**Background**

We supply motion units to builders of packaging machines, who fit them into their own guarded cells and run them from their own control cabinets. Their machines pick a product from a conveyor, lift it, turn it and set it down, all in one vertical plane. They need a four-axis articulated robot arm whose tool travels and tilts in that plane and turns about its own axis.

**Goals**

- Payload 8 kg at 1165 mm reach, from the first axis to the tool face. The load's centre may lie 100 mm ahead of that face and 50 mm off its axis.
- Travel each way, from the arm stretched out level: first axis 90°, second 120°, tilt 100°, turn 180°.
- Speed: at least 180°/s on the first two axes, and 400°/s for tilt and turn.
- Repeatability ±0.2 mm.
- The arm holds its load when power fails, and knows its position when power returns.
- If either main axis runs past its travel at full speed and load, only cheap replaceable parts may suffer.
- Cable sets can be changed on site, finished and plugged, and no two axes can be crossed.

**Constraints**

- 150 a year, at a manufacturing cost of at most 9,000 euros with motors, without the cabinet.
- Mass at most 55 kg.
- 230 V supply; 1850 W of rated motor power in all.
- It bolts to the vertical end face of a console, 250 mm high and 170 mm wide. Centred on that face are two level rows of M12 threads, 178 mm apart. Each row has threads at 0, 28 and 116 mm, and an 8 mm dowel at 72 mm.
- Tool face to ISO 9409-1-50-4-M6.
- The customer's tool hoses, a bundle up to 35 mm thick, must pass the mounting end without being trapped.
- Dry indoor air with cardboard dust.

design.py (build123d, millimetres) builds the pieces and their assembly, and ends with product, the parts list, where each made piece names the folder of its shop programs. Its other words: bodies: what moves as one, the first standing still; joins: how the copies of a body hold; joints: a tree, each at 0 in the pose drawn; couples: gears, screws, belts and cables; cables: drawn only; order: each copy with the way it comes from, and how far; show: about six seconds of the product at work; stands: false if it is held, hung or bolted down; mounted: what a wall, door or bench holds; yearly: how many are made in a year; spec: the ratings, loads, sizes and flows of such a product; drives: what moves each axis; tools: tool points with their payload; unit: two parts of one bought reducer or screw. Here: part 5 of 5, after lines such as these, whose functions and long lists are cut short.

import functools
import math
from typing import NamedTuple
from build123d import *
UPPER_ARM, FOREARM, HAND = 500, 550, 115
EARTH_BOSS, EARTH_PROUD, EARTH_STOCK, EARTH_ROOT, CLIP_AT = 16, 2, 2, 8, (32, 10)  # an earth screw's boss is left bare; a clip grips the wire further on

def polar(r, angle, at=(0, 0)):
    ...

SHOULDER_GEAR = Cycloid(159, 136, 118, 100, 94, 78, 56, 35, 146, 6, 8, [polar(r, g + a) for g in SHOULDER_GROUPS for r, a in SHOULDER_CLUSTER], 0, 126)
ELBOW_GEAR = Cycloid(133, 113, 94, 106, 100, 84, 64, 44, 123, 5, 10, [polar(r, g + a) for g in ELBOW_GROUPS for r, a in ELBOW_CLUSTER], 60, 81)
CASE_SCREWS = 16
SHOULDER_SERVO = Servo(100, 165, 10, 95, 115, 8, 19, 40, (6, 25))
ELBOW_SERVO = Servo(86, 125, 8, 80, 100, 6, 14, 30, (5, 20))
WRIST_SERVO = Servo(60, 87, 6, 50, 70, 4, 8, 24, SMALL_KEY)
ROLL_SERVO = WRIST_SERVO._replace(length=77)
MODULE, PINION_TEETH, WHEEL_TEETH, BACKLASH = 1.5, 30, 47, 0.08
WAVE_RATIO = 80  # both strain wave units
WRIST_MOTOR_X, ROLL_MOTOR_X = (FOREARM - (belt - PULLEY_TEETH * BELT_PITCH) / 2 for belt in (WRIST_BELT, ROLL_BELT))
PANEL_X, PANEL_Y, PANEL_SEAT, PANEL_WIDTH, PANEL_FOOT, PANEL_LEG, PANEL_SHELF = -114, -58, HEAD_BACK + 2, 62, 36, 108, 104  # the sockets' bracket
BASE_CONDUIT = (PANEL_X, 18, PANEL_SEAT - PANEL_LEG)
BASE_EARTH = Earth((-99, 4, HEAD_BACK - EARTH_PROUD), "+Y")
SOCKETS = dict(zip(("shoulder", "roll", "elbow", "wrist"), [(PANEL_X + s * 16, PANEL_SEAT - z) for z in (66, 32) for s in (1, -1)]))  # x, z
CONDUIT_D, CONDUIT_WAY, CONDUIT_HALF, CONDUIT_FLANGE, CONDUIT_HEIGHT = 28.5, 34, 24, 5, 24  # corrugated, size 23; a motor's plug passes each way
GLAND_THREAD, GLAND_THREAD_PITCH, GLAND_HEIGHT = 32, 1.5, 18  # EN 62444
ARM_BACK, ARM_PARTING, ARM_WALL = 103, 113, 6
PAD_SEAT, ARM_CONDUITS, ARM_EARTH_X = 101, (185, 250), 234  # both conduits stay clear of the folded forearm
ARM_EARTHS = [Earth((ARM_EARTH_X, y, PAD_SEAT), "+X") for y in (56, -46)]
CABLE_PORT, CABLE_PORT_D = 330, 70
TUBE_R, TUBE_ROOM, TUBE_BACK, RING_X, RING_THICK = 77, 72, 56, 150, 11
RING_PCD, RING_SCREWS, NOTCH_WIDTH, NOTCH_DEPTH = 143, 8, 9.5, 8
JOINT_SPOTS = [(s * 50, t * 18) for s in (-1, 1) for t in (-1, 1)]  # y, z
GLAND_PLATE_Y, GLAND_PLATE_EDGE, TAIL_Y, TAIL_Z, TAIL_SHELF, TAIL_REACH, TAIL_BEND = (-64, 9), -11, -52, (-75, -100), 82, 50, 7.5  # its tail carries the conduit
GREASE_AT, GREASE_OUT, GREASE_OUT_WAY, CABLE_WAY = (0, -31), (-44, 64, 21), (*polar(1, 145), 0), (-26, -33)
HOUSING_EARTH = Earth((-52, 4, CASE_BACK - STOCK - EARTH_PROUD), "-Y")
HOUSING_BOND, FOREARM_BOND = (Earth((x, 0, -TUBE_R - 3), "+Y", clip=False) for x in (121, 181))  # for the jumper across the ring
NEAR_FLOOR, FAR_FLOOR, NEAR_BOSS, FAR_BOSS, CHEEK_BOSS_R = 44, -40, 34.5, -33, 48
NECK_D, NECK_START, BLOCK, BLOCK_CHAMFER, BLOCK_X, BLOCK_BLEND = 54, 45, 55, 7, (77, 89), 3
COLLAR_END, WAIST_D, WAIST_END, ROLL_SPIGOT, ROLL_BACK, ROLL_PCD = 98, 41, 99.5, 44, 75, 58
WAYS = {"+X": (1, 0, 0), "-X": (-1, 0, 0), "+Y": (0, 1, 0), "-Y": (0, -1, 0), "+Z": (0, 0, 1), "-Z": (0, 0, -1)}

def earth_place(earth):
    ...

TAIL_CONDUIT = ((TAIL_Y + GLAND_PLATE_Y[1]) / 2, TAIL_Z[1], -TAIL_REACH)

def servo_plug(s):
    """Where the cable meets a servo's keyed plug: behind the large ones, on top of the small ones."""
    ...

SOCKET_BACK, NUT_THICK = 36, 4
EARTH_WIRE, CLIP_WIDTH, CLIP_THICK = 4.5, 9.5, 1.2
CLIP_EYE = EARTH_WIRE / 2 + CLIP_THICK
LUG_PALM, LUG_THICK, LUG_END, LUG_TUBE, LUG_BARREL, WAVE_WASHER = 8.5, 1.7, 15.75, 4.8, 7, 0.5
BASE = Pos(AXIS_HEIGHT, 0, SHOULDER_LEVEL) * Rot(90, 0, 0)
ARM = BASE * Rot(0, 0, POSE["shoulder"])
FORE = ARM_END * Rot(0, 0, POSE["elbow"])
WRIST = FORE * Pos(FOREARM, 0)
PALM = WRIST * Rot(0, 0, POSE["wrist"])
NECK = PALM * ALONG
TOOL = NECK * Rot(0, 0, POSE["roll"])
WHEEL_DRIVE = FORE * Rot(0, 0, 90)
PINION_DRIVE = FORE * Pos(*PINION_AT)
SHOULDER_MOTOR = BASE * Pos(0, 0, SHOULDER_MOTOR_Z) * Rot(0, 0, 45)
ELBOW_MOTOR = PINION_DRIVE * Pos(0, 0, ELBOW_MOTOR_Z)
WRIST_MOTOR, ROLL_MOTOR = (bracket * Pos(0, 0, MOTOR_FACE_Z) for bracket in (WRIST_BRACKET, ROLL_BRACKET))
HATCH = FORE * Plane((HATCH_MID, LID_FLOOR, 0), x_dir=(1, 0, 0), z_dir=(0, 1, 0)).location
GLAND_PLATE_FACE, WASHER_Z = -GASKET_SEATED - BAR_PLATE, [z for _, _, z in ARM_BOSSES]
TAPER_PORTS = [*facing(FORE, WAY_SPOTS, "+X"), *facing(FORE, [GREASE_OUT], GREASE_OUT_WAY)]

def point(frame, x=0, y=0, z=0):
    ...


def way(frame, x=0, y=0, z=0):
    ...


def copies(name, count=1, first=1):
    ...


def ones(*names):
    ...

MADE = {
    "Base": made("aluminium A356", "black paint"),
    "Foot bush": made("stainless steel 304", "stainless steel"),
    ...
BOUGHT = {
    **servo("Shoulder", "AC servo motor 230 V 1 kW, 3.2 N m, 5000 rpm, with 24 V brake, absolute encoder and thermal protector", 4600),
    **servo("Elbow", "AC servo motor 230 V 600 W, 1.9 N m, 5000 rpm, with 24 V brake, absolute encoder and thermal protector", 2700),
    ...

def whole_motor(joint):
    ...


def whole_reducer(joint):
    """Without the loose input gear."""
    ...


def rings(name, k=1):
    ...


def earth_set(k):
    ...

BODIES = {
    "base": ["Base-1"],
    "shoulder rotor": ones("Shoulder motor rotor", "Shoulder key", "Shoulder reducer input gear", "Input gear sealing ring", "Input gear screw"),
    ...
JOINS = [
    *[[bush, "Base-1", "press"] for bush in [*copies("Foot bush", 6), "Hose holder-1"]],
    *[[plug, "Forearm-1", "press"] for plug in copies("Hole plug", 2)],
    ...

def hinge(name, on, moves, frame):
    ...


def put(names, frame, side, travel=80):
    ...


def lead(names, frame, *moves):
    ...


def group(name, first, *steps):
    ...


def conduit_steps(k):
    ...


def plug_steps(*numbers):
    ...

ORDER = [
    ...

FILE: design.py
    group("forearm", "Forearm-1",
          *[lead(f"@{joint} motor", FORE, (0, 0.5, 0), (-260, 0, 0)) for joint in ("Roll", "Wrist")],  # each goes in with its belt on its pulley, here and in service
          put(copies("Motor bracket washer", 4), FORE, "-Y"),
          put(copies("Motor bracket screw", 4), FORE, "-Y"),  # tightened once the belts are on, each motor drawn back with 80 N
          put("@hand", PALM, "+X", 140),
          put("@wrist gear", WRIST, "-Z"),
          put(copies("Wrist gear screw", 6), WRIST, "-Z"),
          put(copies("Hand screw", 8), WRIST, "+Z", 130),
          put("@neck shaft", NECK, "+Z", 120),
          put("@trunnion", WRIST, "+Z", 130),
          put(copies("Trunnion screw", 6), WRIST, "+Z"),
          put("Neck wave washer-1", NECK, "+Z"),
          put(ones("Roll gear case", "Roll gear output", "Roll wave generator"), NECK, "+Z"),
          put(copies("Roll gear screw", 4), NECK, "+Z"),
          put("Wave generator screw-1", NECK, "+Z"),
          put("Roll gear plug-1", NECK, "+Z"),
          put("@tool flange", NECK, "+Z"),
          put(copies("Tool flange screw", 6), NECK, "+Z"),
          *[{"put": [belt], "in_place": "threaded"} for belt in ones("Wrist belt", "Roll belt")],
          put(copies("Standoff", 2), WRIST, "+Z"),
          put("Disc bridge-1", WRIST, "+Z"),
          put(copies("Bridge screw", 2), WRIST, "+Z"),
          put("@near disc", WRIST, "+Z"),
          put(["Disc washer-1", *copies("Rim washer", 2)], WRIST, "+Z"),
          put(["Disc screw-1", *copies("Rim screw", 2)], WRIST, "+Z"),
          put("@far disc", WRIST, "-Z"),
          put(copies("Far disc screw", 6), WRIST, "-Z"),
          put(copies("Hole plug", 2), FORE, "+Z"),
          put("Belly screw-1", FORE, "-Y"),
          *[put(plug, FORE, "-Y") for plug in copies("Blanking plug", 2)]),

    group("elbow reducer", whole_reducer("Elbow"), put("Elbow case O-ring-1", FORE, "-Z"), put("Output dowel-2", FORE, "+Z")),
    group("bearing plate", "Wheel bearing plate-1", put(rings("Wheel bearing", 2), FORE, "-Z")),
    group("elbow input", "Elbow reducer input gear-1", put("@bearing plate", FORE, "-Z"), put("Wheel shim-2", FORE, "-Z"), put("Elbow key-1", WHEEL_DRIVE, "+X"), put("Elbow wheel-1", FORE, "-Z"),
          put("Wheel shim-1", FORE, "-Z"), put(rings("Wheel bearing", 1), FORE, "-Z"), put("Wheel circlip-1", FORE, "-Z")),
    group("ring", "Forearm ring-1", put(copies("Ring dowel", 2), FORE, "+X")),
    group("elbow adapter", "Elbow adapter-1", put(rings("Pinion bearing"), FORE, "+Z"), put("Adapter circlip-1", FORE, "+Z"), put("Elbow pinion-1", FORE, "+Z", 100),
          put("Pinion circlip-1", FORE, "-Z"), put("Elbow shaft seal-1", FORE, "-Z"), put("Seal circlip-1", FORE, "-Z"), put("Elbow adapter O-ring-1", FORE, "+Z")),
    group("elbow motor", whole_motor("Elbow"), put("Elbow key-2", ELBOW_MOTOR, "+X")),
    group("elbow", "Elbow housing-1",
          put("Lug screw-1", FORE, "-Y"),
          *plug_steps(3),
          put("Taper plug-5", TAPER_PORTS[4], "+Z"),
          put("@ring", FORE, "+X"),
          put(copies("Ring screw", RING_SCREWS), FORE, "+X"),
          put("@forearm", FORE, "+X"),
          *[lead(f"{part}-{k}", FORE, (way_out, 0, 0), (0, math.copysign(80, y), 0))  # the screws on a long driver, through the ways in the wedge, with the hand held straight
            for part, way_out in (("Forearm screw", 320), ("Taper plug", 16)) for k, (y, _) in enumerate(JOINT_SPOTS, 1)],
          put("Gland plate gasket-1", FORE, "-X", 160),
          put(copies("Gland plate washer", 4), FORE, "-X", 160),
          put("Gland plate-1", FORE, "-X", 160),
          put(copies("Gland plate screw", 4), FORE, "-X", 160),
          put("Housing gland-1", FORE, "-X", 160),
          *conduit_steps(4),
          put("Wheel wave washer-1", FORE, "+Z", 120),
          put("@elbow input", FORE, "+Z", 120),
          put(copies("Bearing plate screw", 3), FORE, "+Z"),
          put("@elbow reducer", FORE, "+Z", 100),
          put(copies("Elbow case screw", CASE_SCREWS), FORE, "+Z"),
          *[put(part, FORE, "-Z", 120) for k in (4, 5, 6) for part in earth_set(k)],
          put("@elbow adapter", FORE, "-Z", 200),
          put(copies("Elbow adapter screw", 4), FORE, "-Z", 100),
          put("@elbow motor", FORE, "-Z"),
          put(copies("Elbow motor screw", 4), FORE, "-Z", 160),
          put("Pinion set screw-1", FORE, "-X")),
    put("@elbow", FORE, "-Z", 320),
    put(copies("Elbow output screw", 6), ARM, "+Z", 140),
    put("Hatch gasket-1", HATCH, "+Z"),
    put("Hatch cover-1", HATCH, "+Z"),
    put(copies("Hatch screw", 4), HATCH, "+Z"),
]
FRAMES, GREEN_YELLOW = {"base": BASE, "upper arm": ARM, "forearm": FORE}, "#8fb32b plastic"
LOOP_Z, ELBOW_LOOP_Z, LOOP_R, ARM_LOOP_Z = -285, -385, 95, 150  # both conduits cross their joint's axis behind its motor
LANES = {"elbow": (5.5, 0), "wrist": (-1.5, 5.5), "roll": (-1.5, -5.5), "earth": (-7.5, 0)}  # side by side in the conduit
TAIL_AT = (TUBE_BACK + GLAND_PLATE_FACE - TAIL_REACH, TAIL_CONDUIT[0])


def cable(d, *stations, finish="black rubber"):
    """stations: body, a place in its link, and the way that the cable runs there."""
    return {"d": d, "finish": finish, "through": [[body, point(FRAMES[body], *spot), way(FRAMES[body], *WAYS.get(side, side))] for body, spot, side in stations]}


def plug_spot(link, motor, s, shift=(0, 0, 0)):
    return tuple((link.inverse() * motor * Pos(*servo_plug(s))).position + Vector(shift))


def over_the_shoulder(u=0, v=0, inside=0):
    """The lane u, v from the bracket's flange to the arm's first; it ends `inside` the flanges."""
    (x, y, z), end, (run, fall) = BASE_CONDUIT, ARM_CONDUITS[0], polar(1, -45)
    return [("base", (x + u, y + v, z - inside), "-Z"), ("base", (x + u, y + v, LOOP_Z + LOOP_R), "-Z"), ("base", (x + LOOP_R - (LOOP_R - u) * run, y + v, LOOP_Z + LOOP_R + (LOOP_R - u) * fall), (run, 0, fall)),
            ("upper arm", (end - LOOP_R, v, LOOP_Z + u), "+X"), ("upper arm", (end - u, v, LOOP_Z + LOOP_R), "+Z"), ("upper arm", (end - u, v, PAD_SEAT - inside), "+Z")]


def over_the_elbow(u=0, v=0, inside=0):
    """The lane u, v from the arm's second flange to the swivel on the gland plate."""
    start, (x, y) = ARM_CONDUITS[1], TAIL_AT
    return [("upper arm", (start + u, v, PAD_SEAT - inside), "-Z"), ("upper arm", (start + u, v, ELBOW_LOOP_Z + LOOP_R), "-Z"), ("upper arm", (start + LOOP_R, v, ELBOW_LOOP_Z + u), "+X"),
            ("forearm", (x - v, y - u, ELBOW_LOOP_Z + LOOP_R), "+Z"), ("forearm", (x - v, y - u, TAIL_Z[1] - inside), "+Z")]


def from_socket(joint, y=PANEL_Y + SOCKET_BACK):
    x, z = SOCKETS[joint]
    return "base", (x, y, z), "+Y"

def to_the_elbow(joint):
    """From a socket, through both conduits and the turn between them inside the upper arm."""
    (u, v), (first, second) = LANES[joint], ARM_CONDUITS
    return [from_socket(joint), *over_the_shoulder(u, v), ("upper arm", (first - u, v, ARM_PARTING), "+Z"),
            ("upper arm", ((first + second) / 2, v, ARM_LOOP_Z + u), "+X"), ("upper arm", (second + u, v, ARM_PARTING), "-Z"), *over_the_elbow(u, v)]


def from_earth(body, earth):
    """From a lug, and through its clip if it has one."""
    return [(body, (earth_place(earth) * Pos(x, 0, z)).position, earth.way) for x, z in [(LUG_END, LUG_TUBE / 2)] + [(CLIP_AT[0], CLIP_EYE)] * earth.clip]


def backward(stations):
    return [(body, spot, tuple(-v for v in WAYS.get(side, side))) for body, spot, side in stations[::-1]]


def arm_earth(k, conduit):
    """From a lug on the arm's back, in through the cable port, and over to that conduit."""
    s = 1 - 2 * k
    return [*from_earth("upper arm", ARM_EARTHS[k]), ("upper arm", (CABLE_PORT - 22, s * 36, 84), (0.8, -0.6 * s, 0)), ("upper arm", (CABLE_PORT, s * 20, ARM_PARTING), "+Z"),
            ("upper arm", (CABLE_PORT - 40, s * 20, ARM_LOOP_Z + 15), "-X"), ("upper arm", (conduit, 0, ARM_PARTING), "-Z")]


def to_the_wrist(s, end):
    """On from the conduit, through the gland and the ring, and over the motors."""
    y, z = CABLE_WAY[0], CABLE_WAY[1] + s * 4
    return [("forearm", (TAIL_AT[0] - s * 5, y, z - 30), "+Z"), ("forearm", (TUBE_BACK + GLAND_PLATE_FACE - GLAND_HEIGHT, y, z), "+X"), ("forearm", (TUBE_BACK + 20, y, z), "+X"),
            ("forearm", (WRIST_MOTOR_X - 45, end[1], end[2]), "+X"), ("forearm", end, "+X")]


product = {
    "name": "Four-axis articulated robot arm",
    "yearly": 150,
    "pieces": {**{name: {"folder": name.lower().replace(" ", "_"), **entry} for name, entry in MADE.items()}, **BOUGHT},
    "bodies": BODIES,
    "joins": JOINS,
    "joints": [  # the controller keeps each range; past it, the buffers touch at 112.8 degrees of the shoulder and 142 of the elbow
        hinge("shoulder", "base", "upper arm", BASE * Pos(0, 0, SHOULDER_GEAR.top)),
        hinge("shoulder rotor", "base", "shoulder rotor", SHOULDER_MOTOR),
        hinge("elbow", "upper arm", "forearm", FORE * Pos(0, 0, ELBOW_GEAR.top)),
        hinge("elbow input", "forearm", "elbow input", FORE * Pos(0, 0, ELBOW_GEAR.seat)),
        hinge("elbow rotor", "forearm", "elbow rotor", PINION_DRIVE),
        hinge("wrist", "forearm", "hand", WRIST),
        hinge("wrist input", "forearm", "wrist input", WRIST * Pos(0, 0, FAR_FLOOR)),
        hinge("wrist rotor", "forearm", "wrist rotor", FORE * Pos(WRIST_MOTOR_X, 0)),
        hinge("roll", "hand", "flange", NECK * Pos(0, 0, COLLAR_END)),
        hinge("neck shaft", "hand", "neck shaft", NECK * Pos(0, 0, NECK_START)),
        hinge("cross shaft", "hand", "cross shaft", PALM),
        hinge("roll rotor", "forearm", "roll rotor", FORE * Pos(ROLL_MOTOR_X, 0)),
    ],
    "couples": [
        {"follows": "shoulder rotor", "drive": "shoulder", "ratio": SHOULDER_GEAR.ratio, "between": ones("Shoulder reducer input gear", "Shoulder reducer carrier"), "unit": True},
        {"follows": "elbow input", "drive": "elbow", "ratio": -ELBOW_GEAR.ratio, "between": ones("Elbow reducer input gear", "Elbow reducer carrier"), "unit": True},
        {"follows": "elbow rotor", "drive": "elbow input", "ratio": -WHEEL_TEETH / PINION_TEETH, "between": ones("Elbow pinion", "Elbow wheel")},
        {"follows": "wrist input", "drive": "wrist", "ratio": -WAVE_RATIO, "between": ones("Wrist wave generator", "Wrist gear output"), "unit": True},
        {"follows": "wrist rotor", "drive": "wrist input", "between": ["Pulley-1", "Pulley-4"], "belt": "Wrist belt-1"},
        {"follows": "neck shaft", "drive": "roll", "ratio": -WAVE_RATIO, "between": ones("Roll wave generator", "Roll gear output"), "unit": True},
        {"follows": "cross shaft", "drive": "neck shaft", "ratio": -1, "between": copies("Mitre gear", 2)},
        {"follows": "roll rotor", "drive": "cross shaft", "between": ["Pulley-2", "Pulley-3"], "belt": "Roll belt-1"},  # it also turns degree for degree with the wrist
    ],
    "drives": [
        {"joint": joint, "by": ones(f"{joint.title()} motor stator", f"{joint.title()} motor rotor"), "rated": rated, "peak": peak, "speed": speed, "brake": True, **more}
        for joint, rated, peak, speed, more in (("shoulder", 320, 950, 210, {}), ("elbow", 190, 450, 235, {}), ("wrist", 22, 50, 450, {}), ("roll", 10, 25, 450, {"with": "wrist"}))],
    "tools": [{"on": "Tool flange-1", "at": point(TOOL, z=HAND), "payload_kg": 8}],
    # The buyer's cabinet holds the 16 A breaker, the residual current device, both supplies, the four servo drives with their braking resistor, and the stop circuit.
    # Its cables end at the base's four sockets and earth screw; each drive trips on its motor's current and thermistor, and the 24 V rail has a 4 A fuse.
    # Rails: 325 V DC link from 230 V AC, 16 A; 24 V DC, 3 A, for the brakes and contactors; 5 V, 0.2 A, from each drive for its encoder.
    # Each hybrid cable carries three phases and earth, a brake pair, and a screened pair for the encoder and the winding's thermistor.
    # All of them, and the earth wires, are robot torsion cable for 180 degrees a metre each way; the elbow's loop, 0.9 m between its grips, asks 155.
    # Each cabinet cable's plug is coded like its socket, and the wrist motor's branch is too short to reach the roll motor, so no two axes can be crossed.
    #   Socket coded 70, 1.5 mm2: shoulder motor, 6 A, 18 A peak, from drive 1 (20 A peak); brake 0.5 A from that drive's brake output.
    #   Socket coded 100, 0.75 mm2: elbow motor, 3.8 A, 11 A peak, from drive 2 (12 A peak); brake 0.4 A likewise.
    #   Socket coded 130, 0.5 mm2: wrist motor, 1.3 A, 4 A peak, from drive 3 (6 A peak); brake 0.3 A likewise.
    #   Socket coded 160, 0.5 mm2: roll motor, 0.9 A, 3 A peak, from drive 4 (6 A peak); brake 0.3 A likewise.
    # Earth, 4 mm2: from the base's screw to the upper arm and on to the elbow housing, round the greased bearings; a jumper crosses the anodised ring to the forearm's own screw.
    # Nothing electric lies beyond the forearm, and both belts insulate, so a fault meets that earthed shell before it can reach hand or flange.
    # The stop button and the cell's door each open, on two channels, the drives' safe torque off inputs and the 24 V contactor, so the springs apply all four brakes.
    "cables": [
        cable(11, from_socket("shoulder"), from_socket("shoulder", 16), ("base", (SOCKETS["shoulder"][0], 60, -170), "-Z"),
              ("base", (-62, 24, -228), (0.8, -0.6, 0)), ("base", plug_spot(BASE, SHOULDER_MOTOR, SHOULDER_SERVO), "+Z")),
        cable(9, *to_the_elbow("elbow"), ("forearm", (-36, -26, -62), "-X"), ("forearm", (-72, -20, -100), "-Z"), ("forearm", (-66, -15, -185), "-Z"), ("forearm", (-48, 42, -245), (0.6, 0.8, 0)),
              ("forearm", plug_spot(FORE, ELBOW_MOTOR, ELBOW_SERVO), "+Z")),
        cable(7, *to_the_elbow("wrist"), *to_the_wrist(1, plug_spot(FORE, WRIST_MOTOR, WRIST_SERVO, (-11, 0, 0)))),
        cable(7, *to_the_elbow("roll"), *to_the_wrist(-1, plug_spot(FORE, ROLL_MOTOR, ROLL_SERVO, (-11, 0, 0)))),
        cable(EARTH_WIRE, *from_earth("base", BASE_EARTH), ("base", (-108, 60, -88), "-Z"), ("base", (-121, 40, -115), "-Y"), *over_the_shoulder(*LANES["earth"]),
              *backward(arm_earth(0, ARM_CONDUITS[0] - LANES["earth"][0])), finish=GREEN_YELLOW),
        cable(EARTH_WIRE, *arm_earth(1, ARM_CONDUITS[1] + LANES["earth"][0]), *over_the_elbow(*LANES["earth"]), ("forearm", (-22, -26, -58), (-0.75, -0.6, 0.28)), ("forearm", (-52, -56, -34), "+Z"),
              *backward(from_earth("forearm", HOUSING_EARTH)), finish=GREEN_YELLOW),
        cable(EARTH_WIRE, *from_earth("forearm", HOUSING_BOND), ("forearm", (RING_X, 42, -TUBE_R), "+X"), *backward(from_earth("forearm", FOREARM_BOND)), finish=GREEN_YELLOW),
        *[cable(CONDUIT_D, *over(inside=2 * CONDUIT_FLANGE), finish="black plastic") for over in (over_the_shoulder, over_the_elbow)],  # split corrugated polyamide conduit round each loop
    ],
    "order": ORDER,
    "show": [
        {"move": {"shoulder": -20, "elbow": 0, "wrist": 20}, "seconds": 1},
        {"move": {"shoulder": 20, "elbow": 20, "wrist": -40, "roll": 90}, "seconds": 1.3},
        {"move": {"shoulder": -30, "elbow": 60, "wrist": -30, "roll": 270}, "seconds": 1.4},
        {"move": {"shoulder": -60, "elbow": 20, "wrist": 100, "roll": -120}, "seconds": 1.3},
        {"move": {"shoulder": 0, "elbow": 0, "wrist": 0, "roll": 0}, "seconds": 1.2},
    ],
    "stands": False,
    # Six M12 x 45 through the bushes and two dowels hold the base on the end of a console or pedestal, which ends within 250 mm of the foot's middle, above and below, and 15 mm of its front edge.
    # The upper arm and the elbow housing then clear the mount to the end of the buffers' stroke, at 127 degrees.
    # No stop on the shoulder can guard a wall, since the bent arm reaches the mounting plane from 22 degrees on: a wall in reach is a zone for the controller's safe monitoring.
    "mounted": ["Base-1"],
    "spec": {"grams": 46000, "volts": 230, "watts": 1850, "mates": [["Tool flange-1", "PCD 50"]]},
}
